**Kick-off: small four-wheeled unmanned ground vehicle**

An army procurement office is tendering for a remotely driven inspection robot. Its engineer search teams now crawl into culverts and under vehicles themselves. We plan for 100 robots a year.

**Size and carrying**
- At most 420 x 420 x 200 mm and 7.5 kg with battery, so one soldier can carry it.
- It must turn round between walls 600 mm apart.
- At least 40 mm clear under the body when upright.

**Driving**
- 4.5 km/h on the flat, and a 20 degree slope with 5 kg on top.
- It will be rolled over and must drive on, either way up, without help.
- Two hours' work at an average draw of 45 W.

**Seeing and talking**
- The operator looks ahead and at least 70 degrees up and down, in daylight and darkness, with visible or infrared light. He also needs a view to the rear for backing out.
- He must be able to hear and speak through it.
- Control and picture over 200 m in the open. It stops within 1 s of losing the link.

**Rough use**
- IP65.
- A flat drop of 0.5 m onto its wheels, without payload.
- A 200 N knock on the camera end.

**Existing mission modules**
- They bolt to M4 threads on top, in two rows 150 mm apart, at 0, 26, 78 and 147 mm from the foremost pair.
- They plug into two five-pole M14 panel sockets, 93 mm apart and 19 mm ahead of that pair.

**Money and support**
- The tender is won on price. Works cost is to stay under 5,000 euros, bought parts included, with little spent on tooling.
- Bearings, shaft seals and tyres must be ordinary trade items, because the buyer's own workshops will replace them.

Processes and suppliers are open.

## Design

## What the brief loads the robot with

- **Laden weight:** I take 12 kg with payload, so 118 N.
- **Slope:** 118 x sin 20° is 40 N. With 5% rolling drag it is 46 N, or 23 N a side.
- **Drop:** 6.9 kg x 9.81 x 0.5 m is 34 J, or 8.5 J a wheel. If the force rises evenly to 900 N, the tyre must give 2 x 8.5 / 900 = 19 mm. I use 900 N a wheel, also on one edge of a rim.
- **Energy:** 45 W for two hours is 90 Wh.

## A body that has no top

| Question | Chosen | Weighed against it | Why that loses |
|---|---|---|---|
| Rolled over | Flat hull midway up tall tyres | Self-righting arm | Another motor, joint and seal to pay for and carry |
| Steering | Skid steering | Steered front wheels | With 200 mm wheelbase and 30° lock, the turning radius is 200 / tan 30° = 346 mm; the walls are 600 mm apart |
| Drive | One motor a side, chain to the second wheel | A motor on each wheel | Two 102 mm motors end to end need 204 mm before shafts; the room is 159 mm wide, and would be 206 mm even at the 420 mm limit without wheel caps |
| Hull | Milled from plate | Casting | A pattern to pay for at 100 a year, and bores and seal faces still to machine |

The tyres are 172 mm across and 87 mm wide, on a 286 mm track and 200 mm wheelbase. The hull is 62 mm thick, so 55 mm of tyre stands beyond each face. Sockets, lanyards and antenna fit in that space. The robot measures 372 x 373 mm over the tyres and 419 mm across the wheel caps. The tyres' diagonal of 527 mm passes between the 600 mm walls, and the caps turn inside it, within 2 x 243 = 486 mm.

## Two motors lying across the hull

The left motor drives the rear left axle and the right motor the front right one, so both lie across the hull. An 04B-1 chain on equal 17-tooth sprockets drives the other axle of each side.

- **Torque needed:** the slope takes 23 N x 0.086 m = 2.0 N·m a side. Turning on the spot, laden, with friction 0.8, takes 0.8 x 118 N x 0.1 m / 0.286 m x 0.086 m = 2.8 N·m.
- **Torque given:** a brushed 60 W gear motor gives 1.45 N·m. An 18 to 36 tooth pair doubles it, and after losses 2.6 N·m is left for steady work, with 4 N·m for short peaks. Laden turns use the peak.
- **Speed:** 156 rpm on a 172 mm tyre is 5.1 km/h.
- **Overload:** the gearhead bears 2.8 N·m, so a friction clutch sits in the driven gear. Disc springs press with 1850 N on two faces: 2 x 1850 N x 0.12 x 11.5 mm = 5 N·m at the wheel, or 2.5 N·m at the gearhead. Friction above 0.13 would pass 2.8 N·m, so each clutch's slip must be measured and set.
- **Chain:** 5 N·m on a 16.3 mm pitch radius pulls 306 N; the chain breaks at 3 kN. An idler on a clamped arm takes up wear.

## Wheels that are the only springs

Bought studded tyres suit both the price and the workshops. A moulded foam insert supports the tread, and a bead ring on each side clamps the tyre's glued bead to the rim. The rim is the same from both sides, so one mould makes all four.

Each wheel has a domed cap, so that the robot shouldn't stay lying on its side on flat ground. The cap stands on the outer bead ring, 23 mm proud of the tyre, and an M3 screw in the axle's end holds it.

A 900 N landing on the rim's outer flange acts 46 mm outside the outer bearing's middle. That is 42 N·m, or 246 MPa in the 12 mm axle, so the axle is tempered 42CrMo4, whose yield of at least 750 MPa also covers the notch at the collar. With the bearings 34 mm apart, the outer 6001 sees 900 x 80 / 34 = 2.1 kN, just under its static rating of about 2.4 kN. The tyre's force must be measured: above 1 kN a wheel, a larger bearing is needed. The rim's highest stress is estimated at 70 MPa, still to be tested.

## A camera that turns behind a fixed window

A tilting head outside the hull would need a rotary seal and stand in the way of knocks. Here the head turns inside a fixed 62 mm drum, flush with deck and belly, behind a bonded polycarbonate pane. It carries the camera, a laser pointer, and white and infrared lamps, and turns 80° each way.

A 0.35 N·m servo drives it through 1:1 gears. A 0.1 kg head with its weight 10 mm off the axis needs only 0.01 N·m; the rest covers wire drag and shocks. Six 3 mm hoops guard the drum, with a 25.5 mm gap in front of the lens.

## Keeping water out

- Deck and hatch are screwed down on metal, over 2 mm O-rings in 1.5 mm grooves, squeezed by a quarter.
- The drum shell squeezes a 2 mm sponge gasket to 1.3 mm.
- Each axle has a lip seal, and each bearing cartridge an O-ring.
- Tapped holes in the skin are blind. Other fittings that pass through it are set in sealant or glue; the closed module inserts seal under their heads.

## What each piece is made of

| Pieces | Material | Process and what it asks |
|---|---|---|
| Hull tub | 6061-T6 | Milled on six sides; rounded pocket corners |
| Deck, hatch, drum shell | 5052-H32, 2.5 mm | Laser cut, countersunk; shell rolled |
| Bead rings | 5052-H32 | Laser cut |
| Cartridges; motor mounts and steadies | 6061-T6 | Turned; milled |
| Hex hubs, spacers | 7075-T6 | Turned; hub's hexagon milled |
| Axles | 42CrMo4 | Turned, tapped, ground, plated |
| Pinions, clutch gears | 16MnCr5 | Hobbed, case-hardened, ground |
| Clutch plates; friction discs | Stainless 304; phosphor bronze | Laser cut |
| Guard hoops and rods; bars | 42CrMo4; S235 | Bent or sawn, welded, tempered |
| Idler arms; pins | S235; stainless 303 | Milled; turned |
| Rollers, bulkheads; wear strips | Acetal | Machined; laser cut and bent hot |
| Rims | PA6-GF30 | Injection moulded; draft, two slides |
| Tyre inserts | Foam | Moulded; parted in the middle |
| Carrier, brackets, battery holder, wheel caps | PA12 | Powder printed, no tools |
| Pivots; tilt gear | Stainless 303; brass | Turned; hobbed |
| Panes | Polycarbonate | Cut from sheet; front one bent hot |
| Gasket, tape, pads | Foam | Laser cut |
| Circuit boards | FR4 | Etched, assembled |

Bought: tyres, motors, servo, chains, sprockets, springs, bearings, seals, cameras, radios, sockets, battery and its dock.

## Power and wires

The pack holds 14.4 V x 6.6 Ah = 95 Wh. It sits in the middle above a belly hatch and plugs into a floating dock. It is charged in place through a rear socket.

The head's wires leave through a hollow pivot, then a duct that keeps them off the front left axle. Clips and hooks under the deck keep other leads clear of the chains. Loops in front of and behind the battery let the deck be turned over while plugged in. Both radios share one antenna outside the metal hull, whose tip stays within the tyres' outline.

## Building and servicing it

1. Bolt the axle cartridges to the tub; add sprockets, chains and clutches.
2. Fit the drive board, slide the motors into mesh, then fit the battery holder and idlers.
3. Screw in the camera head, then gasket and drum shell.
4. Plug in the fitted deck and close it.
5. Add guard, battery, hatch, wheels and wheel caps.

A wheel comes off with its cap, one screw and one nut. Chains and main boards are reached by lifting the deck, once the guard, whose upper bar lies on it, is off.

## Against the brief

| Target | Verdict |
|---|---|
| 420 x 420 x 200 mm | Met: 372 x 419 x 172 mm, the width being 373 + 2 x 23 = 419 mm with wheel caps; the tolerances of caps, rims and axles must keep within the last 0.5 mm a side |
| 7.5 kg | Open: 6.9 kg by estimate, above the budget of 6.1 kg and 0.15 kg for wheel caps, leaves 0.6 kg for brakes and stop button; to be weighed with them |
| Turn between 600 mm walls | Met: 527 mm |
| 40 mm clear | Met unloaded: 50 mm under the lower guard bar; laden tyre sink to be tested |
| 4.5 km/h | Met: 5.1 km/h |
| 20° with 5 kg | Met straight up: 2.0 of 2.6 N·m. Turning on the spot there, with friction 0.8, would take 2.0 + 2.7 = 4.7 N·m on one side, above the 4 N·m peak, so I must ask the buyer whether he turns there laden; that would need stronger motors |
| Either way up | Upside down, met without a module: 29 mm clear at the antenna; a module taller than 55 mm prevents it, so I must ask the buyer how tall his are. On its side, met by this sum for flat ground: without caps the robot could rest on tyre walls reaching 57 mm either way, its weight 187 mm up. The edge of their outermost studs lies 76 mm from the axles' plane and 182 mm below the weight, so it would stay until tilted atan(76 / 182) = 23°, and the wheels couldn't right it. On the caps' domes, of 80 mm radius, it tips by itself until the tyre's studs touch too. That is at 26°, where the weight is equally high over both: 130 x cos 26° + 80 = 197 mm over the dome, and 76 x sin 26° + 182 x cos 26° = 197 mm over the studs. It is then 26 - 23 = 3° past balance and falls on to its wheels. Only within atan(3.25 / 209) = 0.9° of lying level could the rims of the caps' screw holes hold it; this, the fall, and the caps' strength in a roll, are to be tested. Where the ground slopes more than 3°, it could stay leaning uphill; the caps' shape must be reworked for that |
| Two hours at 45 W | Open: a new battery at room temperature gives 95 / 45 = 2.1 h, only 6% over, so the brakes may add no more than 95 / 2 - 45 = 2.5 W together; with them, and cold or aged, to be tested. At 80% of its capacity, usual for an aged pack, it lasts 1.7 h, so I must ask the buyer whether the two hours must hold then too; that would need a larger one |
| View, light, rear view | Ahead, met in daylight: 80° up and down. White and infrared lamps are fitted, and the camera has no infrared filter, which would block the infrared lamps' light; daylight colours are less true for it, and the view by the lamps is to be tested. To the rear, met in daylight; in darkness that camera would see nothing by itself, so a white LED is sealed into the rear wall 22 mm beside it, and its reach is to be tested |
| Hear and speak | Microphone and speaker fitted; to be tested |
| 200 m | To be tested, also inverted, when the antenna points down |
| Stop within 1 s | On the flat, left to the control board's firmware; to be tested. On a slope, missed: the robot may creep |
| IP65, 0.5 m drop, 200 N knock | To be tested |
| Module interfaces | Met for threads (rows 150 mm apart, at 0, 26, 78 and 147 mm) and sockets (93 mm apart, 19 mm ahead); pin wiring to be checked against the modules |
| Trade bearings, shaft seals, tyres | Met: 6001 and 688 bearings, 15 x 24 x 5 mm seals, 172 x 87 mm model truck tyres. But a worn tyre has to be cut from its glued beads; that the rim survives this is to be shown |
| 5,000 euros | Not costed, nor is the tooling; both must be priced before release. Served by bought tyres, brushed motors, only two moulds, for rims and tyre inserts, and a tub and printed parts without moulds |

Trade-offs I accept, except the guard's limit, the servo's clearance, and the missing brake and stop button:
- The guard is meant for knocks, not a full-speed crash into a post; the buyer has yet to say whether it must survive one. At a wall the tyres meet first, 24.5 mm ahead of it.
- There is no mechanical brake. Shorted motors slow the robot but may let it creep on a slope. Each side needs a spring-applied brake that stops the laden robot on the 20° slope within the brief's 1 s and holds it there; only 4 mm are free between a motor's end and the far chain, so its place, like its current, is to be worked out. The model that follows still lacks this brake and the stop button, and both hold up its release.
- There is no emergency stop button on the robot. A sealed red one on the rear wall must cut the motors' current and close the brakes; its fit between main switch and right chain is to be checked.
- The battery isn't a quick swap, and charging at 2 A takes over three hours.
- The servo clears the left chain by only 1.3 mm, and by less as the chain wears, so the chain must be kept tensioned. If a slack chain can touch the servo, its bracket must be redrawn.

design.py (build123d, millimetres) builds the pieces and their assembly, and ends with product, the parts list, where each made piece names the folder of its shop programs. Its other words: bodies: what moves as one, the first standing still; joins: how the copies of a body hold; joints: a tree, each at 0 in the pose drawn; couples: gears, screws, belts and cables; rolls: how it runs on the floor; cables: drawn only; order: each copy with the way it comes from, and how far; show: about six seconds of the product at work; along: threaded on before the wire is fixed; carries: the load of its use; yearly: how many are made in a year; spec: the ratings, loads, sizes and flows of such a product; drives: what moves each axis; tools: tool points with their payload. Part 1 of 4:

FILE: design.py
"""Four-wheeled skid-steered inspection robot with a tilting camera in a fixed drum."""

import math

from build123d import *


# ---- Stance: x runs along the axles to the robot's left, the nose points to -y ----
TYRE_D, TYRE_W = 172, 87
TRACK, WHEELBASE = 286, 200
AXLE_Z, AXLE_Y = TYRE_D / 2, WHEELBASE / 2

# ---- Hull: z = 0 is the plane of the axles ----
HULL_W, HULL_H, HULL_REAR = 180, 62, 145
SIDE, BELLY = HULL_W / 2, -HULL_H / 2
SKIN = 2.5  # deck, drum shell, floor, hatch and thinned walls
RIM_Z = HULL_H / 2 - SKIN
DRUM_Y, SEAM_Y = -126, -109  # the drum's axis; where its shell meets deck and belly
WALL = 10.5
ROOM_X, ROOM_FRONT, ROOM_REAR, ROOM_R = SIDE - WALL, -97.5, HULL_REAR - WALL, 8.5
BEAM_Y, BEAM_Z = -118, 20  # front face and inner faces of the two beams across the nose
BAY_R = 6.5
DRUM_GASKET_T, DRUM_GAP, LAND_W, LAND_R = 2, 1.3, 1.5, RIM_Z - 0.05  # the shell is screwed down on a land of each cheek
SHELL_BOSS_D = 4.6  # along its two edges it is screwed down on bosses of the beams, as high as the lands
CHEEK_R = RIM_Z - DRUM_GAP
DRUM_GASKET_W, DRUM_GASKET_BACK = 2 * (ROOM_X + LAND_W) + 0.5, BEAM_Y - DRUM_Y + 0.2
UNDERCUT_R, UNDERCUT_Y, UNDERCUT_X = 16, 66, 45  # walls thinned under the rim
IDLER_PAD_Y, CHARGE_BAY_Z = -38, 4  # the wall stays thick at the idler, and is thinned further at the charging socket
CORD_D, GROOVE_W, GROOVE_DEPTH, GROOVE_OUT = 2, 2.7, 1.5, 2.5  # seals of deck and hatch
RIB_XS, RIB_W, FRAME_Y = (20, -35), 8, 41  # ribs of the rear bay; the front bay's are turned by 180
HATCH_L, HATCH_W, HATCH_R, HATCH_LAP, HATCH_PLAY, HATCH_EDGE = 142, 76, 6, 11, 0.25, 4.5  # screwed down on metal, outside its seal
HATCH_SCREWS = [(s * (HATCH_L / 2 - HATCH_EDGE), 0) for s in (1, -1)] + [(x, s * (HATCH_W / 2 - HATCH_EDGE)) for x in (-50, 0, 50) for s in (1, -1)]
ROOM, OPENING = (2 * ROOM_X, ROOM_REAR - ROOM_FRONT, ROOM_R), (HATCH_L - 2 * HATCH_LAP, HATCH_W - 2 * HATCH_LAP, BAY_R)  # under deck and hatch
RELIEF_X, RELIEF_Y, RELIEF_DEPTH, BOSS_D = 50, 76, 2, 6  # the ribs are lowered under the drive board, which stands on four bosses
TROUGH_YS, TROUGH_Z = (51, 85), -24  # and under the motors
TAP_DEPTH, SHORT_TAP_DEPTH, EAR_TAP_DEPTH = 7, 6.3, 7.5  # every tapped hole in the skin is blind

# ---- Deck ----
EDGE_X, EDGE_Y, SCREW_INNER_X = SIDE - 4, HULL_REAR - 4, 28.7
DECK_SCREWS = [(s * EDGE_X, y) for s in (1, -1) for y in (-35, 24, 83, EDGE_Y)] + [(x, EDGE_Y) for x in (-SCREW_INNER_X, SCREW_INNER_X, 63)]
INSERTS = [(s * 75, y) for s in (1, -1) for y in (-51, -25, 27, 96)]
INSERT_D, INSERT_HEAD, INSERT_L, INSERT_FOLD = 6, 8.5, 14.5, 8
SOCKET_X, SOCKET_Y, SOCKET_D = 46.5, -70, 14
SOCKET_RING_T, SOCKET_H = 1.6, 6.5
CLIPS = [(SOCKET_X, -50), (-SOCKET_X, -50), (-35, 67)]
CLIP_T, CLIP_REACH, CLIP_BORE = 1.6, 7.5, 5
RADIO_AT, RADIO_HOLES, RADIO_SIZE = (-9, 94), [(0, -22), (0, 22)], (24, 52, 7)
VIDEO_AT, VIDEO_HOLES, VIDEO_SIZE = (52, 110), [(-11, -15), (11, 15)], (30, 38, 7)
DIPLEXER_AT, DIPLEXER_SIZE = (20, 105), (20, 14, 4)
CSK_D, M3_CLEAR = 6.72, 3.4  # ISO 10642 M3
LANYARD_D, LANYARD_Y, FERRULE_D, FERRULE_L = 0.8, SOCKET_Y + 2, 2.2, 7
FERRULES = [((-34, 49), -63), ((37.5, 50), -90)]  # right and left: (x, z) of the upper end, slope
SOCKET_CAPS = [(11.5, 6, 4, 3.5), (14.5, 5, 6, 5)]  # right and left: diameter, height, and the same of the knob

# ---- Drum and guard ----
CAMERA_X = -6
WINDOWS = [(CAMERA_X - 28, 18), (CAMERA_X, 23), (CAMERA_X + 28, 18)]  # middle, width
WINDOW_BACK, WINDOW_R = 4, 2
PANE_W, PANE_T, PANE_BACK, TAPE_T, TAPE_SETBACK, BOND = 89, 2, 7.5, 1, 0.2, 0.05
SHELL_LEG, SHELL_BEVEL, SHELL_BEVEL_ANGLE = SEAM_Y - DRUM_Y - 0.3, 1.2, 30  # the bevel leads the shell over its gasket
SHELL_EDGE_R = 1
CHEEK_SCREW_X, CHEEK_SCREW_ANGLES = 85, (73, 0, -73)
SHELL_SCREW_XS, SHELL_SCREW_Y = [CAMERA_X + x for x in (-35.5, -12, 12, 35.5)], -113.5
MIC_X, MIC_D = 74, 8
BAR_W, BAR_T, BAR_Y = 10, 5, SEAM_Y + 5
BAR_SCREW_XS = (-EDGE_X, -SCREW_INNER_X, SCREW_INNER_X, EDGE_X)
ROD_D, HOOP_R, HOOP_PITCH = 3, 34, 28.5
HOOP_HOLE, HOOP_LEG = 3.1, SEAM_Y - DRUM_Y + BAR_W  # the hoops run right through the bars
HOOP_XS = [CAMERA_X + HOOP_PITCH * (k - 2.5) for k in range(6)]

# ---- Rear wall, as (x, z) ----
REAR_CAMERA_AT, REAR_SCREW_AT, REAR_PORT_D, REAR_PANE_D, REAR_PANE_T = (0, 6), (12.5, 9), 16, 20, 1.5
SWITCH_AT, VENT_AT, CHARGE_AT, PANEL_HOLE = (-36, 9), (-36, -11), (55, -8), 12.2
REAR_LAMP_AT, REAR_LAMP_HOLE = (-22, 8), 5.1
SPEAKER_AT, SPEAKER_HOLE, SPEAKER_RING = (32, 0), 3, 7
ANTENNA_X, ANTENNA_Z, ANTENNA_OUT, ANTENNA_LEAN, SMA_D = 66, 17, 13, 20, 6.35
ANTENNA_L = 42  # one stub for both radios; two thirds of it stand above the deck, and its tip stays inside the tyres' circle

# ---- Wheel: z runs outward along the axle, from the tyre's middle ----
TYRE_WALL, BEAD_D, BEAD_Z = 2, 78, 28
CROWN_R, SHOULDER_R, ROLL_R = 120, 24, 14
TREAD_ROWS, STUD_D, STUD_H = 43, 3.9, 2.8
STUD_COLUMNS = (12, 16.3, 21, 26, 31, 35.5)
LUG_L, LUG_W, LUG_Z, LUG_SLANT = 10.5, 2.6, 4.6, 22
SEAM_W, SEAM_H = 0.6, 0.3  # the mould's line round the crown
CARCASS_R, SHOULDER_Z = TYRE_D / 2 - STUD_H, TYRE_W / 2 - SHOULDER_R
CROWN_ANGLE = math.degrees(math.asin(SHOULDER_Z / (CROWN_R - SHOULDER_R)))
WAIST_R = CARCASS_R - CROWN_R + (CROWN_R - SHOULDER_R) * math.cos(math.radians(CROWN_ANGLE))
RING_D, RING_BORE, RING_T, RING_SCREW_R, RING_SCREWS = 82, 66, 2, 36.7, 3
RIM_FLANGE_D, RIM_FLANGE_T, BEAD_SQUEEZE = 86, 4, 0.3  # the bead is glued to the flange and squeezed against it by the ring
BEAD_SEAT_Z = BEAD_Z - TYRE_WALL + BEAD_SQUEEZE
FOAM_Z, FOAM_WEB, FOAM_BORE, FOAM_CORE_R, FOAM_RIBS = 30, 6, 76.4, 72.5, 6
BARREL_D, RIM_WALL, RIM_WEB, RIM_DRAFT, RIM_BOSS_D = 78.4, 3.6, 3, 0.7, 4.6
RIM_HUB_D, RIM_HUB_L, RIM_RECESS_D, RIM_RIBS, RIM_RIB_T, RIM_RIB_H = 29, 18, 24.6, 12, 2.4, 7  # they carry a landing on one flange
RIM_CORE_R, RIM_CORE_W, RIM_CORE_ARC = 11.1, 1.8, 28  # slots that core the hub out behind each flat
HEX_AF, HEX_L = 17, 12  # the 17 mm wheel hexagon of model trucks
TAPPING_L, TAPPING_PILOT, TAPPING_DEPTH = 9.5, 1.7, 8.6  # the 2.2 mm screws in plastics

# ---- Axle and cartridge: z runs outward from the hull's side ----
WHEEL_Z = TRACK / 2 - SIDE
AXLE_D, SLIP_D, BEARING_GRIP = 12, 11.96, 0.01
DRIVE_AXLE_IN, IDLE_AXLE_IN, AXLE_OUT = -47, -28.5, 72.5
AXLE_THREAD_L, WHEEL_THREAD_D, COLLAR_D, COLLAR_L = 8, 8, 15, 9  # the collar is the seal's track and the shoulder of bearing and hub
BEARING_D, BEARING_W, BEARING_Z = 28, 8, -7  # 6001
SPACER_D, SPACER_BORE, SPACER_L, SHORT_SPACER_L = 16, 12.2, 26, 7
COLLAR_Z = BEARING_Z + 2 * BEARING_W + SPACER_L
SEAL_D, SEAL_W, SEAL_Z, LIP_D = 24, 5, 37, 22
CLIP_GROOVE_D, CLIP_GROOVE_W, CIRCLIP_T = 29.4, 1.3, 1.2  # DIN 472
SPIGOT_BORE, SPIGOT_D, SPIGOT_L = 32, 31.96, WALL
FLANGE_D, FLANGE_T, FLANGE_PCD, CARTRIDGE_D, CARTRIDGE_L = 52, 4, 44, 33, 42.5
ORING_CORD, ORING_SEAT_D, ORING_SEAT_DEPTH, FLANGE_TAP_DEPTH = 1.5, 36, 1.15, 8.2
HUB_D, HUB_FLANGE_D, HUB_Z, HUB_END, HUB_WALL, HUB_HOLE = 20, 24, COLLAR_Z + COLLAR_L, WHEEL_Z + HEX_L / 2, 3, 8.2
PIN_D, PIN_L, PIN_Z, PIN_HOLE = 3, 16, 51, 3.4  # the pin is free in the hub, so that the nut's pull passes it by
WASHER_D, WASHER_BORE, WASHER_T = 24, 8.4, 2  # ISO 7093
CAP_OUT, CAP_R, CAP_D, CAP_WALL, CAP_FOOT_R, CAP_FOOT_T = 23, 80, 82, 2.5, 32, 4  # the wheel cap's dome stands so far outside the tyre
CAP_H, CAP_STEM_D, CAP_BORE, CAP_SEAT_T, CAP_TAP_DEPTH = TYRE_W / 2 + CAP_OUT - BEAD_Z - RING_T, 11, 6.5, 3, 6
CAP_STEM_Z = AXLE_OUT - WHEEL_Z + 0.5 - BEAD_Z - RING_T  # clear of the axle's end, so that the screw draws the cap on to the bead ring
KEY_W, KEY_L, KEY_DEPTH = 4, 10, 2.5  # DIN 6885
KEY_END = BEARING_Z - SHORT_SPACER_L
SPROCKET_TEETH, SPROCKET_W, SPROCKET_OD, SPROCKET_HUB_D = 17, 2.6, 35, 22
SPROCKET_Z = KEY_END - KEY_L

# ---- Drive of the left side; the right side is the same, turned by 180 about z ----
CHAIN_PITCH, CHAIN_LINKS, CHAIN_ROLLER_D, CHAIN_PIN_D = 6, 84, 4, 1.85  # ISO 606 04B-1
CHAIN_INNER_W, CHAIN_W, CHAIN_PLATE_T, CHAIN_PLATE_H = 2.8, 7.4, 0.6, 5
CHAIN_X, TOOTH_ANGLE = SIDE + SPROCKET_Z + SPROCKET_W / 2, 360 / SPROCKET_TEETH
PITCH_R = CHAIN_PITCH / 2 / math.sin(math.radians(TOOTH_ANGLE / 2))
CHAIN_PHASE = -WHEELBASE / CHAIN_PITCH % 1
WHEEL_TURNS = [teeth * TOOTH_ANGLE for teeth in (10 + CHAIN_PHASE, 0, 10 + CHAIN_PHASE, 2)]  # rear left, front left, front right, rear right
IDLER_PIVOT, IDLER_THROW, IDLER_SWING = (-66, 8), 8, 29  # (y, z); the arm's angle from upright on a new chain; hanging down, it has taken up 2% of wear
IDLER_AT = IDLER_PIVOT[0] + IDLER_THROW * math.sin(math.radians(IDLER_SWING)), IDLER_PIVOT[1] + IDLER_THROW * math.cos(math.radians(IDLER_SWING))
IDLER_TEETH, IDLER_D, IDLER_HUB_D, IDLER_L, IDLER_BORE = 10, 21.6, 12.5, 9, 8
IDLER_PITCH_R = CHAIN_PITCH / 2 / math.sin(math.pi / IDLER_TEETH)
IDLER_PIN_D, IDLER_PIN_L, IDLER_HEAD_D, IDLER_HEAD_AF, IDLER_HEAD_T = 7.9, 9.4, 12, 10, 2
IDLER_THREAD_D, IDLER_THREAD_L, IDLER_RUN_OUT = 5, 7.2, 1.3
ARM_W, ARM_T, ARM_SINK_D, ARM_SINK = 12, ROOM_X - CHAIN_X - IDLER_PIN_L / 2, 5.2, 1.6
IDLER_HOLE, IDLER_SINK_D, IDLER_SINK = 5.5, 9.5, 5.4
STRIP_W, STRIP_T, STRIP_FLAT, STRIP_R, STRIP_DROP, STRIP_TIP = 8, 1, FRAME_Y + 1, 10, 20, 4  # wear strip under the chain's lower run
STRIP_LUG_W, STRIP_HOLES = 8, [(-9.3, s * 35) for s in (1, -1)]
CLUTCH_D, CLUTCH_BORE, PLATE_T, DISC_T, SPRINGS, SPRING_T, SPRING_GAP = 30, 12.3, 2, 0.5, 4, 1.5, 1.8
MODULE, GEAR_TEETH, GEAR_W, GEAR_BORE, BACKLASH = 1, 36, 6, 14, 0.08
BUSH_D, BUSH_L = 14.04, 5  # pressed in below both faces of the gear, so that the friction discs never bear on it
SPRING_Z = SPROCKET_Z - SPRINGS * SPRING_GAP
GEAR_Z = SPRING_Z - PLATE_T - DISC_T - GEAR_W
CLUTCH_END = GEAR_Z - DISC_T - PLATE_T
PINION_TEETH, PINION_W, PINION_KEY_W, PINION_KEY_L, PINION_KEYWAY_R = 18, 7, 2, 8, 5
MOTOR_D, MOTOR_L, MOTOR_X, MOTOR_Z, MOTOR_SHAFT_D, MOTOR_SHAFT_L = 32, 102, 42.5, -7, 8, 20
PILOT_D, PILOT_L, FACE_PCD, FACE_HOLE, FACE_TAP_DEPTH = 21, 2, 26, 3.2, 5.5  # face of a 32 mm planetary head
PINION_Z = SIDE + GEAR_Z + (GEAR_W - PINION_W) / 2 - MOTOR_X  # from the motor's face
CENTRES = MODULE * (GEAR_TEETH + PINION_TEETH) / 2
MESH_ANGLE = math.degrees(math.asin(-MOTOR_Z / CENTRES))
MOTOR_Y = AXLE_Y - CENTRES * math.cos(math.radians(MESH_ANGLE))
MOTOR_HEIGHT = RIM_Z + MOTOR_Z  # of its axis over the floor
MOUNT_R, MOUNT_FOOT_Y, MOUNT_WALL, MOUNT_BASE, MOUNT_LIP, MOUNT_SCREW_YS = 17, 13, 4, 7, 0.6, (-13, 9)
MOUNT_BEARING_Z, NUT_CLEAR_R, CLUTCH_CLEAR_R, ACCESS_D, LEAD_IN = PINION_Z + PINION_W + 0.5, 11.7, 15.7, 6, 0.3
MOUNT_SCREW_Z, MOUNT_SEAT_D = (MOUNT_WALL + MOUNT_BEARING_Z) / 2, 15.99
STEADY_X, STEADY_W, STEADY_R, STEADY_BORE, STEADY_FOOT, STEADY_SCREW_Y = -50, 7, 19, 32.05, 32, 12
MOUTH_Y = -87  # the opening to the drum is cut back to here

# ---- Battery ----
BATTERY_SIZE, PAD_T, PAD_GAP = (116, 50, 42), 4, 3
PAD_SIZE, STRAP_RECESS, STRAP_W = (100, 26), (44, 24, 7), 8
GUIDE_X, GUIDE_GROOVE, GUIDE_RIB = -17.5, (4.5, 2.5), (3, 2.3)  # the pack goes in one way round only
FLARE, FLARE_H, FOOT_WALL = 2.5, 4.3, 1.2  # the holder's mouth is wider than the hull's opening
HOLDER_WALL, HOLDER_ROOF, HOLDER_PLAY, HOLDER_FLANGE = 1.6, 3, 0.3, 4
HOLDER_SCREWS = [(x, y) for x in (-25, 25) for y in (-34.5, 34.5)]
BATTERY_Z = BELLY + SKIN + PAD_GAP
CEILING_Z = BATTERY_Z + BATTERY_SIZE[2] + PAD_GAP
DOCK_AT, DOCK_FLANGE, DOCK_PITCH, DOCK_PLAY = (30, 19), (36, 11, 2), 28, 0.3
DOCK_BODY, DOCK_NECK, DOCK_NOSE = (18, 8, 4.5), (14, 4), (18, 7, 13)
DOCK_FLOAT, SLOT_PLAY, SLOT_DEPTH = 0.6, 0.15, 13.5  # the insert floats twice as far as the pack can shift, and the pack's slot carries it along
CONTACT_XS, CONTACT_W, CONTACT_T, CONTACT_L, CONTACT_SET = (-4, 4), 4.5, 0.5, 10.5, 0.3
FORK_Z, FORK_GAP, FORK_TIP, FORK_ROOM = -3, 2.4, 1.3, (5.6, 4)
BLADE_SIZE = (5, 1, 10)  # it reaches 5 mm past the fork's crests, further than the pads let the pack drop
DOCK_Z = CEILING_Z + DOCK_FLANGE[2]  # its flange is sunk in the roof, so that the pad has its whole stroke
DOCK_SCREWS = [(DOCK_AT[0] + s * DOCK_PITCH / 2, DOCK_AT[1]) for s in (1, -1)]
HOOK_X, HOOK_YS, HOOK_W, HOOK_REACH, HOOK_GAP, HOOK_T = 58.2, (-15, 5), 6, 9.5, 3.2, 1.6  # they keep the right motor's leads off the chain

# ---- Camera head: x along the drum from the lens, -y forward ----
TILT = 80
CARRIER_R, CARRIER_L, SHROUD_L, BAY_W = 20.5, 74, 36, 23
CAMERA_BOARD, CAMERA_HOLE, CAMERA_AHEAD, LENS_D, LENS_L = 24, 9.5, 3, 14, 17
POINTER_AT, POINTER_AHEAD, POINTER_D, POINTER_L = (4, 11.5), 11, 4, 8
POINTER_SCREW_AHEAD, POINTER_SCREW_SLANT, POINTER_NOTCH = 10.5, 18, 5
LAMP_X, LAMP_AHEAD, LAMP_BOARD, LAMP_SCREW_Z, LED_PITCH = 28, 7, (17, 38), 16, 6.6
LED_PLACES = [(c * LED_PITCH / 2, (r - 1.5) * LED_PITCH) for c in (-1, 1) for r in range(4)]
PIVOT_D, PIVOT_BORE, PIVOT_FLAT, PIVOT_IN, PIVOT_OUT, PIVOT_COLLAR_D, PIVOT_COLLAR_L = 8, 5, 7.4, 8, 15.5, 10, 1
PIVOT_SEAT_D, PIVOT_FLAT_Z = 7.97, 8
TILT_BEARING_D, TILT_BEARING_W, TILT_SEAT_D = 16, 5, 15.92  # 688
BULKHEAD_X, BULKHEAD_T, BULKHEAD_R, BULKHEAD_LOBE, BULKHEAD_HOLE = CARRIER_L / 2 + PIVOT_COLLAR_L, 7, 25.3, 10.5, 13
EAR_Z, EAR_T, EAR_FOOT = 23, 4, 20.4
GEAR_CLEAR_AT, GEAR_CLEAR_R, GEAR_CLEAR_DEPTH = (-AXLE_Y - DRUM_Y, 0), 20, 1.2  # the right clutch gear runs beside a bulkhead
TILT_MODULE, TILT_TEETH, TILT_GEAR_W, TILT_HUB_D, TILT_HUB_L = 0.5, 30, 3, 13, 5
TILT_CENTRES, SERVO_ANGLE = TILT_MODULE * TILT_TEETH, 48  # the servo's axis lies ahead of and below the drum's, so that its case clears a worn chain
SERVO_AT = -TILT_CENTRES * math.cos(math.radians(SERVO_ANGLE)), -TILT_CENTRES * math.sin(math.radians(SERVO_ANGLE))  # (y, z) from the drum's axis
SERVO_L, SERVO_W, SERVO_AX, SERVO_UP, SERVO_DOWN, SERVO_EAR_T, SERVO_EARS, SERVO_HOLES = 22.8, 12.2, 6.1, 6.8, 15.9, 2.5, 32.3, (-19.2, 8.6)
SERVO_COLLAR, SERVO_SPLINE_D, SERVO_SPLINE_L = 4, 4.8, 3
SERVO_X = BULKHEAD_X + PIVOT_OUT + 0.5 + SERVO_COLLAR + SERVO_UP
BRACKET_LEGS, BRACKET_T, BRACKET_SINK = [(-19.5, 1), (-12, 14)], 7.5, 2.5  # (y, z)
BRACKET_L = SERVO_X - SERVO_EAR_T - BULKHEAD_X - BULKHEAD_T
DUCT_YS, DUCT_ZS, DUCT_W, DUCT_WALL, DUCT_EYE = (10, 31), (SERVO_AT[1] + 7, 18), 10.8, 1.6, 7  # it keeps the head's wires off the axle
REAR_BRACKET_L = LENS_L + 0.5

# ---- Boards: middle in the hull, size, holes in the hull's x and y ----
BOARD_T, BOARD_R = 1.6, 2
STACK_HOLES, STACK_GAP = [(x, y) for x in RIB_XS for y in (94, 115)], 15
DRIVE_BOARD_AT, DRIVE_BOARD = (0, 111.5), (84, 45)
CONTROL_BOARD_AT, CONTROL_BOARD = (-7.5, 105), (66, 28)
CONTROL_BOARD_Z = -BEAM_Z + BOARD_T + STACK_GAP
LINK_HOLES, LINK_GAP = [(s * 31, y) for s in (1, -1) for y in (-82.5, -59)], 8
LINK_BOARD_AT, LINK_BOARD = (0, -64.5), (74, 44)
LINK_BOARD_Z = RIM_Z - LINK_GAP - BOARD_T
DRIVE_PLUGS = {"battery": (33, 93.5), "left motor": (-21, 128), "right motor": (34.5, 128), "control": (17, 130), "switch": (-35.5, 122), "link": (-35, 129.5), "charge": (18.8, 122.5)}
CONTROL_PLUGS = {"drive": (7, 115), "speaker": (-6, 115), "radio": (-18, 115), "rear lamp": (-26.8, 115), "link": (-21.3, 94.5), "left encoder": (-6, 94.5), "right encoder": (10, 94.5)}
NOSE_PLUG_Y, NOSE_PLUGS = -53.5, {"right lamp": -21, "left lamp": -12.2, "pointer": -4, "camera": 4.2, "servo": 13, "microphone": 21.2}  # x in their row
LINK_REAR_PLUGS = {"right socket": -30.4, "power": -19.3, "control": -3.9, "rear camera": 9.6, "video": 18.8, "left socket": 29.3}
XT30_PITCH, PLUG_H = 5, 4.5
LAMP_WIRES, LEAD_PITCH, LEAD_HOLE, LAMP_HOLE = [(-7, k * LED_PITCH) for k in (-1, 0, 1)], 2.54, 0.9, 2.4

ON_BASE = (Align.CENTER, Align.CENTER, Align.MIN)
UNDER_BASE = (Align.CENTER, Align.CENTER, Align.MAX)
UP, DOWN, LEFT, RIGHT, BACK, AHEAD = (0, 0, 1), (0, 0, -1), (1, 0, 0), (-1, 0, 0), (0, 1, 0), (0, -1, 0)


def polar(r, angle, centre=(0, 0)):
    return centre[0] + r * math.cos(math.radians(angle)), centre[1] + r * math.sin(math.radians(angle))


def facing(point, way, x_way=None):
    """A place at point whose z axis runs along way."""
    return Location(Plane(origin=point, z_dir=way, x_dir=x_way))


def turned(*points):
    """The half section through (radius, z) points, ready to revolve about z."""
    with BuildSketch(Plane.XZ) as section:
        with BuildLine():
            Polyline(*points, close=True)
        make_face()
    return section.sketch


def cheek_places(radius):
    """The radial screws round both ends of the drum, about its axis."""
    ways = [Vector(0, *polar(1, 180 - angle)) for angle in CHEEK_SCREW_ANGLES]
    return [facing(Vector(s * CHEEK_SCREW_X, 0, 0) + way * radius, way) for s in (1, -1) for way in ways]


def shell_places(height):
    """The screws along the drum's upper and lower edge, about its axis."""
    return [facing((x, SHELL_SCREW_Y - DRUM_Y, s * height), (0, 0, s)) for s in (1, -1) for x in SHELL_SCREW_XS]


def u_section(inner, outer, back):
    """A half ring toward -y with straight legs to y = back, on the YZ plane."""
    with BuildSketch(Plane.YZ) as section:
        for r, mode in ((outer, Mode.ADD), (inner, Mode.SUBTRACT)):
            with BuildLine() as outline:
                ThreePointArc((0, r), (-r, 0), (0, -r))
                Polyline((0, -r), (back, -r), (back, r), (0, r))
            make_face(outline.edges(), mode=mode)
    return section.sketch


def gear_outline(module, teeth):
    """20 degree involute teeth, the first on +x."""
    pitch = module * teeth / 2
    base, root, tip = pitch * math.cos(math.radians(20)), pitch - 1.25 * module, pitch + module

    def half(r):
        involute = lambda a: math.tan(a) - a
        return math.degrees((math.pi * module / 2 - BACKLASH) / (2 * pitch) + involute(math.radians(20)) - involute(math.acos(min(base / r, 1))))

    with BuildSketch() as outline:
        with BuildLine():
            for k in range(teeth):
                at, step = k * 360 / teeth, 360 / teeth
                for s in (-1, 1):
                    ThreePointArc(*[polar(r, at + s * half(r)) for r in (root, pitch, tip)])
                Line(polar(tip, at - half(tip)), polar(tip, at + half(tip)))
                Line(polar(root, at + half(root)), polar(root, at + step - half(root)))
        make_face()
    return outline.sketch


# ======================================== Hull ========================================


def floor_bays():
    """The pockets between the floor's ribs, as (x0, x1, y0, y1)."""
    cuts = [-ROOM_X, *[x + s * RIB_W / 2 for x in sorted(RIB_XS) for s in (-1, 1)], ROOM_X]
    spans = list(zip(cuts[::2], cuts[1::2]))
    return [(a, b, FRAME_Y, ROOM_REAR) for a, b in spans] + [(-b, -a, ROOM_FRONT, -FRAME_Y) for a, b in spans]


def undercuts():
    """The middle lines of the recesses in the walls, as (start, end, highest z)."""
    x, y = SIDE - SKIN - UNDERCUT_R, HULL_REAR - SKIN - UNDERCUT_R
    sides = [((s * x, s * IDLER_PAD_Y), (s * x, s * UNDERCUT_Y), BEAM_Z) for s in (1, -1)]
    return [*sides, ((UNDERCUT_X, y), (-UNDERCUT_X, y), BEAM_Z), ((ROOM_X - UNDERCUT_R - 0.2, y), (UNDERCUT_X, y), CHARGE_BAY_Z)]


def troughs():
    """Where the ribs are lowered under the motors, as (x0, x1, y0, y1)."""
    return [(*sorted(s * (x + side * RIB_W / 2) for side in (1, -1)), *sorted(s * y for y in TROUGH_YS)) for s in (1, -1) for x in RIB_XS]


def grown_by(opening, out):
    """The length, width and corner radius that lie so far outside an opening."""
    length, width, r = opening
    return length + 2 * out, width + 2 * out, r + out


def seal_groove(opening):
    """The groove of a cord seal round an opening."""
    with BuildSketch() as groove:
        RectangleRounded(*grown_by(opening, GROOVE_OUT + GROOVE_W / 2))
        RectangleRounded(*grown_by(opening, GROOVE_OUT - GROOVE_W / 2), mode=Mode.SUBTRACT)
    return groove.sketch


STRIP_SCREWS = [(s * (CHAIN_X + x), y) for s in (1, -1) for x, y in STRIP_HOLES]
MOTOR_FEET = [(MOTOR_X + MOUNT_SCREW_Z, y) for y in MOUNT_SCREW_YS] + [(STEADY_X + STEADY_W / 2, s * STEADY_SCREW_Y) for s in (1, -1)]
FOOT_SCREWS = [facing((s * x, s * (MOTOR_Y + y), BELLY), DOWN) for s in (1, -1) for x, y in MOTOR_FEET]
FACE_SCREWS = [polar(FACE_PCD / 2, MESH_ANGLE + 45 + 90 * k) for k in range(4)]
REAR_CAMERA_SCREWS = [(REAR_CAMERA_AT[0] + s * REAR_SCREW_AT[0], REAR_CAMERA_AT[1] + s * REAR_SCREW_AT[1]) for s in (1, -1)]
REAR_HOLES = {  # places, diameter, depth
    "rear camera": (REAR_CAMERA_SCREWS, 2.4, SKIN),
    "switch and vent": ([SWITCH_AT, VENT_AT], PANEL_HOLE, SKIN),
    "charging socket": ([CHARGE_AT], SOCKET_D + 0.2, SKIN),
    "rear lamp": ([REAR_LAMP_AT], REAR_LAMP_HOLE, SKIN),
    "speaker": ([SPEAKER_AT, *[polar(SPEAKER_RING, 60 * k, SPEAKER_AT) for k in range(6)]], SPEAKER_HOLE, SKIN),
    "antenna": ([(ANTENNA_X, ANTENNA_Z)], SMA_D + 0.15, WALL),
}
EAR_SCREWS = [(CAMERA_X + s * (BULKHEAD_X + BULKHEAD_T / 2), z) for s in (1, -1) for z in (EAR_Z, -EAR_Z)]


def make_hull_tub():
    room_y = (ROOM_FRONT + ROOM_REAR) / 2
    with BuildPart() as tub:
        with BuildSketch(Plane.YZ):
            with Locations((SEAM_Y, BELLY)):
                Rectangle(HULL_REAR - SEAM_Y, RIM_Z - BELLY, align=Align.MIN)
            with Locations((DRUM_Y, 0)):
                Circle(CHEEK_R)
                Rectangle(SEAM_Y - DRUM_Y + WALL, 2 * CHEEK_R, align=(Align.MIN, Align.CENTER))
        extrude(amount=SIDE, both=True)
        extrude(u_section(CHEEK_R - 1, LAND_R, BEAM_Y - DRUM_Y).moved(Pos(0, DRUM_Y)), amount=ROOM_X + LAND_W, both=True)  # lands of the shell
        with BuildSketch(Plane.XY.offset(-BEAM_Z)):  # the room, down to the ribs
            with Locations((0, room_y)):
                RectangleRounded(*ROOM)
        extrude(amount=HULL_H, mode=Mode.SUBTRACT)
        with BuildSketch(Plane.XY.offset(-BEAM_Z)):
            for x0, x1, y0, y1 in floor_bays():
                with Locations(((x0 + x1) / 2, (y0 + y1) / 2)):
                    RectangleRounded(x1 - x0, y1 - y0, ROOM_R)
        extrude(amount=BEAM_Z - RIM_Z, mode=Mode.SUBTRACT)
        with Locations((0, BEAM_Y, 0)):  # the drum's room between the cheeks
            Box(2 * ROOM_X, HULL_H, HULL_H, align=(Align.CENTER, Align.MAX, Align.CENTER), mode=Mode.SUBTRACT)
        with BuildSketch(Plane.XZ.offset(-MOUTH_Y)):
            RectangleRounded(2 * ROOM_X, 2 * BEAM_Z, BAY_R)
        extrude(amount=HULL_H, mode=Mode.SUBTRACT)
        for start, end, high in undercuts():  # walls thinned under the rim
            with BuildSketch(Plane.XY.offset(-BEAM_Z)):
                SlotCenterPoint((Vector(start) + Vector(end)) / 2, end, 2 * UNDERCUT_R)
            extrude(amount=BEAM_Z + high, mode=Mode.SUBTRACT)
        for x0, x1, y0, y1 in troughs():
            with Locations((x0, y0, TROUGH_Z)):
                Box(x1 - x0, y1 - y0, BEAM_Z, align=Align.MIN, mode=Mode.SUBTRACT)
        with BuildSketch(Plane.XY.offset(-BEAM_Z)):  # the drive board touches only inside the bare rings round its holes
            with Locations((0, RELIEF_Y)):
                RectangleRounded(2 * RELIEF_X, ROOM_REAR - RELIEF_Y, BAY_R, align=(Align.CENTER, Align.MIN))
            with Locations(*STACK_HOLES):
                Circle(BOSS_D / 2, mode=Mode.SUBTRACT)
        extrude(amount=-RELIEF_DEPTH, mode=Mode.SUBTRACT)
        extrude(seal_groove(ROOM).moved(Pos(0, room_y, RIM_Z)), amount=-GROOVE_DEPTH, mode=Mode.SUBTRACT)
        with BuildSketch(Plane.XY.offset(BELLY)):  # the hatch's rebate, its seal's groove and the opening
            RectangleRounded(*grown_by((HATCH_L, HATCH_W, HATCH_R), HATCH_PLAY))
        extrude(amount=SKIN, mode=Mode.SUBTRACT)
        extrude(seal_groove(OPENING).moved(Pos(0, 0, BELLY + SKIN)), amount=GROOVE_DEPTH, mode=Mode.SUBTRACT)
        with BuildSketch(Plane.XY.offset(BELLY)):
            RectangleRounded(*OPENING)
        extrude(amount=-BELLY - BEAM_Z, mode=Mode.SUBTRACT)

        with Locations(*[(x, y, RIM_Z) for x, y in DECK_SCREWS], *[(x, y, -BEAM_Z) for x, y in STACK_HOLES]):
            Hole(1.5, TAP_DEPTH)
        with Locations(*[facing((x, BAR_Y, BELLY), DOWN) for x in BAR_SCREW_XS]):
            Hole(1.5, TAP_DEPTH)
        with Locations(*[(x, BAR_Y, RIM_Z) for x in BAR_SCREW_XS], *[(x, y, -BEAM_Z) for x, y in HOLDER_SCREWS + STRIP_SCREWS]):
            Hole(1.5, SHORT_TAP_DEPTH)
        with Locations(*FOOT_SCREWS):
            CounterSinkHole(M3_CLEAR / 2, CSK_D / 2, 2 * SKIN, 90)
        with Locations(*[facing((x, y, BELLY + SKIN), DOWN) for x, y in HATCH_SCREWS]):
            Hole(1.5, TAP_DEPTH)
        with Locations(*[Pos(0, DRUM_Y, 0) * place for place in shell_places(LAND_R)]):  # bosses under the shell's edges
            Cylinder(SHELL_BOSS_D / 2, DRUM_GAP, align=UNDER_BASE)
            Hole(1.5, TAP_DEPTH)
        with Locations(*[Pos(0, DRUM_Y, 0) * place for place in cheek_places(CHEEK_R)]):
            Hole(1.5, TAP_DEPTH)
        with Locations(*[facing((x, BEAM_Y, z), AHEAD) for x, z in EAR_SCREWS]):
            Hole(1.25, EAR_TAP_DEPTH)
        for s in (1, -1):
            with Locations(*[facing((s * SIDE, y, 0), (s, 0, 0), BACK) for y in (AXLE_Y, -AXLE_Y)]):
                CounterBoreHole(SPIGOT_BORE / 2, ORING_SEAT_D / 2, ORING_SEAT_DEPTH, WALL + 3)
                with PolarLocations(FLANGE_PCD / 2, 4, 45):
                    Hole(2, FLANGE_TAP_DEPTH)
            with Locations(facing((s * SIDE, s * IDLER_PIVOT[0], IDLER_PIVOT[1]), (s, 0, 0))):
                CounterBoreHole(IDLER_HOLE / 2, IDLER_SINK_D / 2, IDLER_SINK, WALL + 1)
        for places, d, depth in [*REAR_HOLES.values(), ([REAR_CAMERA_AT], REAR_PORT_D, SKIN), ([REAR_CAMERA_AT], REAR_PANE_D + 4 * BOND, REAR_PANE_T)]:
            with Locations(*[facing((x, HULL_REAR, z), BACK) for x, z in places]):
                Hole(d / 2, depth)
    return tub.part


def deck_countersinks():
    """The deck's countersunk M3 holes."""
    radios = [(at[0] + x, at[1] + y) for at, holes in ((RADIO_AT, RADIO_HOLES), (VIDEO_AT, VIDEO_HOLES)) for x, y in holes]
    return DECK_SCREWS + LINK_HOLES + CLIPS + radios


def make_deck():
    with BuildPart() as deck:
        with BuildSketch():
            with Locations((0, SEAM_Y)):
                Rectangle(HULL_W, HULL_REAR - SEAM_Y, align=(Align.CENTER, Align.MIN))
            with Locations(*[(s * SOCKET_X, SOCKET_Y) for s in (1, -1)]):
                Circle(SOCKET_D / 2 + 0.1, mode=Mode.SUBTRACT)
            with Locations(*[(x, BAR_Y) for x in BAR_SCREW_XS]):
                Circle(M3_CLEAR / 2, mode=Mode.SUBTRACT)
        extrude(amount=SKIN)
        with Locations(*[(x, y, SKIN) for x, y in deck_countersinks()]):
            CounterSinkHole(M3_CLEAR / 2, CSK_D / 2, counter_sink_angle=90)
        with Locations(*[(x, y, SKIN) for x, y in INSERTS]):
            CounterSinkHole(INSERT_D / 2, INSERT_HEAD / 2, counter_sink_angle=90)
    return deck.part


def make_cord_seal(opening):
    """An O-ring as it lies in its groove; the cover squeezes it by a quarter."""
    with BuildSketch() as course:
        RectangleRounded(*grown_by(opening, GROOVE_OUT))
    path = course.wire()
    with BuildPart() as seal:
        with BuildSketch(Plane(path @ 0, z_dir=path % 0)):
            Circle(CORD_D / 2)
        sweep(path=path)
    return seal.part


def make_deck_seal():
    return make_cord_seal(ROOM)


def make_module_insert():
    """Countersunk rivet nut with a closed end, as set; M4 for the mission modules."""
    r, head = INSERT_D / 2, INSERT_HEAD / 2
    fold = [(r, -SKIN - 1.2), (INSERT_FOLD / 2, -SKIN - 0.9), (INSERT_FOLD / 2, -SKIN), (r, -SKIN)]
    with BuildPart() as nut:
        revolve(turned((0, -INSERT_L), (r - 0.4, -INSERT_L), (r, 0.4 - INSERT_L), *fold, (r, r - head), (head, 0), (2.4, 0), (2, -0.4), (2, 1.5 - INSERT_L), (0, 1.5 - INSERT_L)), Axis.Z)
    return nut.part


def make_hatch():
    with BuildPart() as hatch:
        with BuildSketch():
            RectangleRounded(HATCH_L, HATCH_W, HATCH_R)
        extrude(amount=SKIN)
        with Locations(*[(x, y, SKIN) for x, y in HATCH_SCREWS]):
            CounterSinkHole(M3_CLEAR / 2, CSK_D / 2, counter_sink_angle=90)
    return hatch.part


def make_hatch_gasket():
    return make_cord_seal(OPENING)


def make_drum_shell():
    with BuildPart() as shell:
        extrude(u_section(RIM_Z, HULL_H / 2, SHELL_LEG), amount=SIDE, both=True)
        ends = [edge for group in shell.edges().group_by(Axis.X)[::2] for edge in group]
        fillet([edge for edge in ends if all(abs(abs(v.Z) - HULL_H / 2) < 0.01 for v in edge.vertices())], SHELL_EDGE_R)
        with BuildSketch(Plane.YZ):  # lead-in
            start, lip = SHELL_LEG - SHELL_BEVEL / math.tan(math.radians(SHELL_BEVEL_ANGLE)), RIM_Z + SHELL_BEVEL
            Polygon((start, -RIM_Z), (SHELL_LEG, -lip), (SHELL_LEG, lip), (start, RIM_Z), align=None)
        extrude(amount=SIDE, both=True, mode=Mode.SUBTRACT)
        with BuildSketch():
            for x, width in WINDOWS:
                with Locations((x, WINDOW_BACK)):
                    RectangleRounded(width, HULL_H, WINDOW_R, align=(Align.CENTER, Align.MAX))
        extrude(amount=HULL_H, both=True, mode=Mode.SUBTRACT)
        with Locations(*cheek_places(HULL_H / 2), *shell_places(HULL_H / 2)):
            CounterSinkHole(M3_CLEAR / 2, CSK_D / 2, 2 * SKIN, 90)
        with Locations(facing((MIC_X, BELLY, 0), AHEAD)):
            Hole(MIC_D / 2, 2 * SKIN)
    return shell.part


def make_drum_gasket():
    """Closed-cell EPDM sponge, stuck to the tub and greased; the shell squeezes it by a third."""
    with BuildPart() as gasket:
        extrude(u_section(CHEEK_R, CHEEK_R + DRUM_GASKET_T, SEAM_Y - DRUM_Y), amount=SIDE, both=True)
        with BuildSketch():
            with Locations((0, DRUM_GASKET_BACK)):
                RectangleRounded(DRUM_GASKET_W, HULL_H, WINDOW_R, align=(Align.CENTER, Align.MAX))
        extrude(amount=HULL_H, both=True, mode=Mode.SUBTRACT)
        with Locations(*cheek_places(HULL_H / 2)):
            Hole(M3_CLEAR / 2, 3 * SKIN)
        with Locations(*shell_places(HULL_H / 2)):
            Hole(SHELL_BOSS_D / 2, 3 * SKIN)
    return gasket.part


def make_pane():
    """Its ends lie between the shell and the bulkheads, which take a knock."""
    with BuildPart() as pane:
        extrude(u_section(RIM_Z - TAPE_T - PANE_T, RIM_Z - TAPE_T, PANE_BACK), amount=PANE_W / 2, both=True)
    return pane.part


def tape_windows():
    """As (middle, width, corner radius, y at which they end on the legs)."""
    return [(x - CAMERA_X, width + 2 * TAPE_SETBACK, WINDOW_R + TAPE_SETBACK, WINDOW_BACK + TAPE_SETBACK) for x, width in WINDOWS]


def make_pane_tape():
    """Acrylic glazing foam, sticky on both faces: it seals the pane and lets it grow with heat."""
    with BuildPart() as tape:
        extrude(u_section(RIM_Z - TAPE_T, RIM_Z, PANE_BACK), amount=PANE_W / 2, both=True)
        with BuildSketch():
            for x, width, r, back in tape_windows():
                with Locations((x, back)):
                    RectangleRounded(width, HULL_H, r, align=(Align.CENTER, Align.MAX))
        extrude(amount=HULL_H, both=True, mode=Mode.SUBTRACT)
    return tape.part


def make_rear_pane():
    with BuildPart() as pane:
        Cylinder(REAR_PANE_D / 2, REAR_PANE_T, align=ON_BASE)
    return pane.part


HOOP_HOLES = [facing((x, -BAR_W / 2, HOOP_R - HULL_H / 2), AHEAD) for x in HOOP_XS]


def make_guard_bar():
    """Its holes take the hoops' bending; the welds lie at the rear face, where there is none."""
    with BuildPart() as bar:
        Box(HULL_W, BAR_W, BAR_T, align=ON_BASE)
        with Locations(*HOOP_HOLES):
            Hole(HOOP_HOLE / 2)
        with Locations(*[(x, 0, BAR_T) for x in BAR_SCREW_XS]):
            CounterSinkHole(M3_CLEAR / 2, CSK_D / 2, counter_sink_angle=90)
    return bar.part


def make_guard_hoop():
    with BuildPart() as hoop:
        with BuildLine(Plane.YZ) as path:
            Line((HOOP_LEG, HOOP_R), (0, HOOP_R))
            CenterArc((0, 0), HOOP_R, 90, 180)
            Line((0, -HOOP_R), (HOOP_LEG, -HOOP_R))
        with BuildSketch(Plane((0, HOOP_LEG, HOOP_R), z_dir=AHEAD)):
            Circle(ROD_D / 2)
        sweep(path=path.line)
    return hoop.part


def make_guard_rod():
    with BuildPart() as rod:
        Cylinder(ROD_D / 2, HOOP_PITCH - ROD_D, rotation=(0, 90, 0))
    return rod.part


# ======================================== Wheels ========================================


def carcass_section(inset, bore=BEAD_D):
    """What the tyre's skin encloses, inset from its outside."""
    with BuildSketch(Plane.XZ) as section:
        with BuildLine():
            CenterArc((WAIST_R, SHOULDER_Z), SHOULDER_R - inset, CROWN_ANGLE, 90 - CROWN_ANGLE)
            heel = CenterArc((WAIST_R, TYRE_W / 2 - ROLL_R), ROLL_R - inset, 90, 90) @ 1
            Polyline(heel, (heel.X, BEAD_Z - inset), (bore / 2, BEAD_Z - inset), (bore / 2, 0))
            mirror(about=Plane.XZ)
            CenterArc((CARCASS_R - CROWN_R, 0), CROWN_R - inset, -CROWN_ANGLE, 2 * CROWN_ANGLE)
        make_face()
    return section.sketch


def tread_place(row, z):
    """A place at the studs' height above the carcass, square to it."""
    if abs(z) < CROWN_R * math.sin(math.radians(CROWN_ANGLE)):
        lean = math.degrees(math.asin(z / CROWN_R))
        r = polar(CROWN_R, lean)[0] + CARCASS_R - CROWN_R
    else:
        lean = math.copysign(math.degrees(math.asin((abs(z) - SHOULDER_Z) / SHOULDER_R)), z)
        r = polar(SHOULDER_R, lean)[0] + WAIST_R
    return Rot(0, 0, (row + 0.25) * 360 / TREAD_ROWS) * Location((r, 0, z), (0, 90 - lean, 0)) * Pos(0, 0, STUD_H)


def make_tyre():
    rows = [(k, s) for k in range(TREAD_ROWS) for s in (1, -1)]
    with BuildPart() as tyre:
        revolve(carcass_section(0), Axis.Z)
        Cylinder(CARCASS_R + SEAM_H, SEAM_W)
        Hole(BEAD_D / 2)
        revolve(carcass_section(TYRE_WALL), Axis.Z, mode=Mode.SUBTRACT)
        with Locations(*[tread_place(k + column / 2, s * z) for k, s in rows for column, z in enumerate(STUD_COLUMNS)]):
            Cylinder(STUD_D / 2, STUD_H + 0.5, align=UNDER_BASE)
        with Locations(*[tread_place(k + (s + 1) / 4, s * LUG_Z) * Rot(0, 0, s * LUG_SLANT) for k, s in rows]):
            Box(LUG_L, LUG_W, STUD_H + 0.6, align=UNDER_BASE)
    return tyre.part


def make_tyre_foam():
    """A band under the tread, carried on the rim by a web and ribs; parted at z = 0."""
    with BuildPart() as foam:
        revolve(carcass_section(TYRE_WALL, FOAM_BORE), Axis.Z)
        Cylinder(TYRE_D / 2, 2 * FOAM_Z, mode=Mode.INTERSECT)
        for s in (1, -1):
            with Locations(facing((0, 0, s * (BEAD_SEAT_Z - RIM_FLANGE_T - 0.3)), (0, 0, s))):  # room for the rim's flange
                Cone(RIM_FLANGE_D / 2 + 0.5, RIM_FLANGE_D / 2 + 1, FOAM_Z, align=ON_BASE, mode=Mode.SUBTRACT)
            with BuildSketch(facing((0, 0, s * FOAM_WEB / 2), (0, 0, s), LEFT)) as pockets:
                Circle(FOAM_CORE_R)
                Circle(BEAD_D / 2 - 3, mode=Mode.SUBTRACT)
                with PolarLocations(0, FOAM_RIBS // 2, 0, 180):
                    Rectangle(TYRE_D, FOAM_WEB, mode=Mode.SUBTRACT)
                fillet([v for v in pockets.vertices() if Vector(v).length > BEAD_D / 2], 3)
            extrude(amount=FOAM_Z, taper=-1, mode=Mode.SUBTRACT)
    return foam.part

def make_rim():
    """The same from both sides. The bore leans from z = 0; two slides form the barrel between the beads' flanges."""
    r, web, lean, back = BEAD_D / 2, RIM_WEB / 2, BEAD_Z * math.tan(math.radians(RIM_DRAFT)), BEAD_SEAT_Z - RIM_FLANGE_T
    with BuildPart() as rim:
        flange = [(BARREL_D / 2, back), (RIM_FLANGE_D / 2, back + 0.2), (RIM_FLANGE_D / 2, BEAD_SEAT_Z), (r, BEAD_SEAT_Z)]
        hub = [(RIM_HUB_D / 2, web), (RIM_HUB_D / 2 - 0.15, RIM_HUB_L / 2), (RIM_RECESS_D / 2 + 0.1, RIM_HUB_L / 2), (RIM_RECESS_D / 2, HEX_L / 2), (HEX_AF / 2, HEX_L / 2)]
        half = [*flange, (r, BEAD_Z), (r - RIM_WALL + lean, BEAD_Z), (r - RIM_WALL, web), *hub]
        revolve(turned(*half, *[(x, -z) for x, z in half[::-1]]), Axis.Z)
        fillet([edge for edge in rim.edges().filter_by(GeomType.CIRCLE) if min(abs(edge.radius - at) for at in (r - RIM_WALL, BARREL_D / 2, RIM_HUB_D / 2)) < 0.01], 1.2)
        for s in (1, -1):  # bosses of the bead rings' screws
            with Locations(facing((0, 0, s * web), (0, 0, s), LEFT)):
                with PolarLocations(RING_SCREW_R, RING_SCREWS):
                    Cone(RIM_BOSS_D / 2 + lean / 2, RIM_BOSS_D / 2 - lean / 2, BEAD_Z - web, align=ON_BASE)
        for s in (1, -1):  # ribs from hub to barrel
            with BuildSketch(facing((0, 0, s * web), (0, 0, s), LEFT)):
                with PolarLocations(RIM_HUB_D / 2 - 1, RIM_RIBS, 180 / RIM_RIBS):
                    Rectangle(r - RIM_HUB_D / 2 - 1, RIM_RIB_T, align=(Align.MIN, Align.CENTER))
            extrude(amount=RIM_RIB_H, taper=1)
        for s in (1, -1):
            with BuildSketch(facing((0, 0, 0), (0, 0, s), LEFT)):
                RegularPolygon(HEX_AF / 2 + 0.05, 6, major_radius=False)
            extrude(amount=HEX_L, taper=-RIM_DRAFT, mode=Mode.SUBTRACT)
            with BuildSketch(facing((0, 0, s * web), (0, 0, s), LEFT)):
                with PolarLocations(0, 6):
                    SlotArc(Edge.make_circle(RIM_CORE_R, start_angle=30 - RIM_CORE_ARC / 2, end_angle=30 + RIM_CORE_ARC / 2), RIM_CORE_W)
            extrude(amount=HEX_L / 2 - web, taper=-RIM_DRAFT, mode=Mode.SUBTRACT)
        with Locations(*[facing((0, 0, s * BEAD_Z), (0, 0, s), LEFT) for s in (1, -1)]):
            with PolarLocations(RING_SCREW_R, RING_SCREWS):  # cored pilots
                Cone(TAPPING_PILOT / 2 - 0.1, TAPPING_PILOT / 2 + 0.02, TAPPING_DEPTH, align=UNDER_BASE, mode=Mode.SUBTRACT)
    return rim.part


def make_bead_ring():
    with BuildPart() as ring:
        with BuildSketch():
            Circle(RING_D / 2)
            Circle(RING_BORE / 2, mode=Mode.SUBTRACT)
            with PolarLocations(RING_SCREW_R, RING_SCREWS):
                Circle(1.2, mode=Mode.SUBTRACT)
        extrude(amount=RING_T)
    return ring.part


def make_wheel_cap():
    """It stands on the outer bead ring at z = 0, with pockets over the ring's screws; its own screw sits deep in the stem."""
    wall, stem, bore, seat = CAP_D / 2, CAP_STEM_D / 2, CAP_BORE / 2, CAP_STEM_Z + CAP_SEAT_T
    dome = lambda r, *xs: [(x, CAP_H - CAP_R + math.sqrt(r * r - x * x)) for x in xs]
    outer, inner = dome(CAP_R, bore, wall / 2, wall), dome(CAP_R - CAP_WALL, wall - CAP_WALL, wall / 2, stem)
    with BuildPart() as cap:
        with BuildSketch(Plane.XZ):
            with BuildLine():
                ThreePointArc(*outer)
                Polyline(outer[-1], (wall, 0), (CAP_FOOT_R, 0), (CAP_FOOT_R, CAP_FOOT_T), (wall - CAP_WALL, CAP_FOOT_T), inner[0])
                ThreePointArc(*inner)
                Polyline(inner[-1], (stem, CAP_STEM_Z), (M3_CLEAR / 2, CAP_STEM_Z), (M3_CLEAR / 2, seat), (bore, seat), outer[0])
            make_face()
        revolve(axis=Axis.Z)
        with PolarLocations(RING_SCREW_R, RING_SCREWS):
            Cylinder(2.5, 2.2, align=ON_BASE, mode=Mode.SUBTRACT)
    return cap.part


def hub_profiles():
    """(radius, z): the flange and the bore from the inner end, the hexagon's blank from the outer."""
    r, flange, bore, seat = HUB_D / 2, HUB_FLANGE_D / 2, AXLE_D / 2, HUB_END - HEX_L
    return (
        [(flange - 0.5, HUB_Z), (flange, HUB_Z + 0.5)],
        [(bore + 0.3, HUB_Z), (bore, HUB_Z + 0.3), (bore, HUB_END - HUB_WALL), (HUB_HOLE / 2, HUB_END - HUB_WALL)],
        [(r - 1.8, HUB_END), (r, HUB_END - 1.8), (r, seat), (flange, seat)],
    )


def make_hex_hub():
    """It runs right through the rim: the wheel nut, at 12 N m, clamps washer and hub to the axle's collar."""
    flange, bore, blank = hub_profiles()
    with BuildPart() as hub:
        revolve(turned(*flange, *blank[::-1], (HUB_HOLE / 2, HUB_END), *bore[::-1]), Axis.Z)
        with BuildSketch(Plane.XY.offset(HUB_END)):
            Circle(HUB_D)
            RegularPolygon(HEX_AF / 2, 6, major_radius=False, mode=Mode.SUBTRACT)
        extrude(amount=-HEX_L, mode=Mode.SUBTRACT)
        with Locations((0, 0, PIN_Z)):
            Cylinder(PIN_HOLE / 2, 2 * HUB_D, rotation=(90, 0, 0), mode=Mode.SUBTRACT)
    return hub.part


# ======================================== Axles and drive ========================================


def axle_profile(inner):
    """(radius, z) from the inner end: M12 x 1, slip seat, bearing seats, collar with the seal's lead-in, hub seat, M8."""
    seat, slip, collar, thread, step = (AXLE_D + BEARING_GRIP) / 2, SLIP_D / 2, COLLAR_D / 2, WHEEL_THREAD_D / 2, HUB_END - HUB_WALL - 0.5
    return [
        (slip - 0.7, inner), (slip, inner + 0.7), (slip, BEARING_Z - 0.5), (seat, BEARING_Z), (seat, COLLAR_Z),
        (collar, COLLAR_Z), (collar, HUB_Z - 1), (collar - 0.3, HUB_Z), (slip, HUB_Z),
        (slip, step - 1), (slip - 0.5, step), (thread, step), (thread, AXLE_OUT - 0.8), (thread - 0.8, AXLE_OUT),
    ]


def make_axle(inner):
    with BuildPart() as axle:
        revolve(turned((0, inner), *axle_profile(inner), (0, AXLE_OUT)), Axis.Z)
        with Locations((0, 0, inner + 0.7)):  # M12 x 1
            Cylinder(AXLE_D / 2, AXLE_THREAD_L - 0.7, align=ON_BASE)
        with BuildSketch(Plane.XZ.offset(KEY_DEPTH - AXLE_D / 2)):  # keyway, open at the inner end
            with Locations((0, KEY_END + inner)):
                SlotOverall(-2 * inner, KEY_W, rotation=90)
        extrude(amount=-AXLE_D, mode=Mode.SUBTRACT)
        with Locations((0, 0, PIN_Z)):
            Cylinder(PIN_D / 2, 2 * AXLE_D, rotation=(90, 0, 0), mode=Mode.SUBTRACT)
        with Locations((0, 0, AXLE_OUT)):  # M3, for the wheel cap
            Hole(1.5, CAP_TAP_DEPTH)
    return axle.part


def make_drive_axle():
    return make_axle(DRIVE_AXLE_IN)


def make_idle_axle():
    return make_axle(IDLE_AXLE_IN)


def cartridge_profiles():
    """(radius, z), each from its end inward: the spigot, the body, the bearings' bore and the seal's bore."""
    spigot, bore, body, flange, seal = SPIGOT_D / 2, BEARING_D / 2, CARTRIDGE_D / 2, FLANGE_D / 2, SEAL_D / 2
    return (
        [(spigot - 0.5, -SPIGOT_L), (spigot, 0.5 - SPIGOT_L), (spigot, 0), (flange, 0)],
        [(seal + 3, CARTRIDGE_L), (body, COLLAR_Z + 2), (body, FLANGE_T), (flange - 0.5, FLANGE_T), (flange, FLANGE_T - 0.5)],
        [(bore + 0.5, -SPIGOT_L), (bore, 0.5 - SPIGOT_L), (bore, COLLAR_Z), (LIP_D / 2, COLLAR_Z)],
        [(seal + 0.4, CARTRIDGE_L), (seal, CARTRIDGE_L - 0.5), (seal, SEAL_Z), (LIP_D / 2, SEAL_Z)],
    )


def make_cartridge():
    spigot, body, bearings, seal = cartridge_profiles()
    with BuildPart() as cartridge:
        revolve(turned(*spigot, *body[::-1], *seal, *bearings[::-1]), Axis.Z)
        with Locations((0, 0, BEARING_Z)):
            Cylinder(CLIP_GROOVE_D / 2, CLIP_GROOVE_W, align=UNDER_BASE, mode=Mode.SUBTRACT)
        with PolarLocations(FLANGE_PCD / 2, 4, 45):
            Hole(2.25)
    return cartridge.part


def make_sleeve(outside, bore, length):
    with BuildPart() as sleeve:
        Cylinder(outside / 2, length, align=ON_BASE)
        Hole(bore / 2)
    return sleeve.part


def make_spacer():
    return make_sleeve(SPACER_D, SPACER_BORE, SPACER_L)


def make_short_spacer():
    return make_sleeve(SPACER_D, SPACER_BORE, SHORT_SPACER_L)


def make_bearing_outer(outside, race, width):
    with BuildPart() as ring:
        Cylinder(outside / 2, width, align=ON_BASE)
        chamfer(ring.edges().filter_by(GeomType.CIRCLE), 0.3)
        Hole(race / 2 + 0.3)
    return ring.part
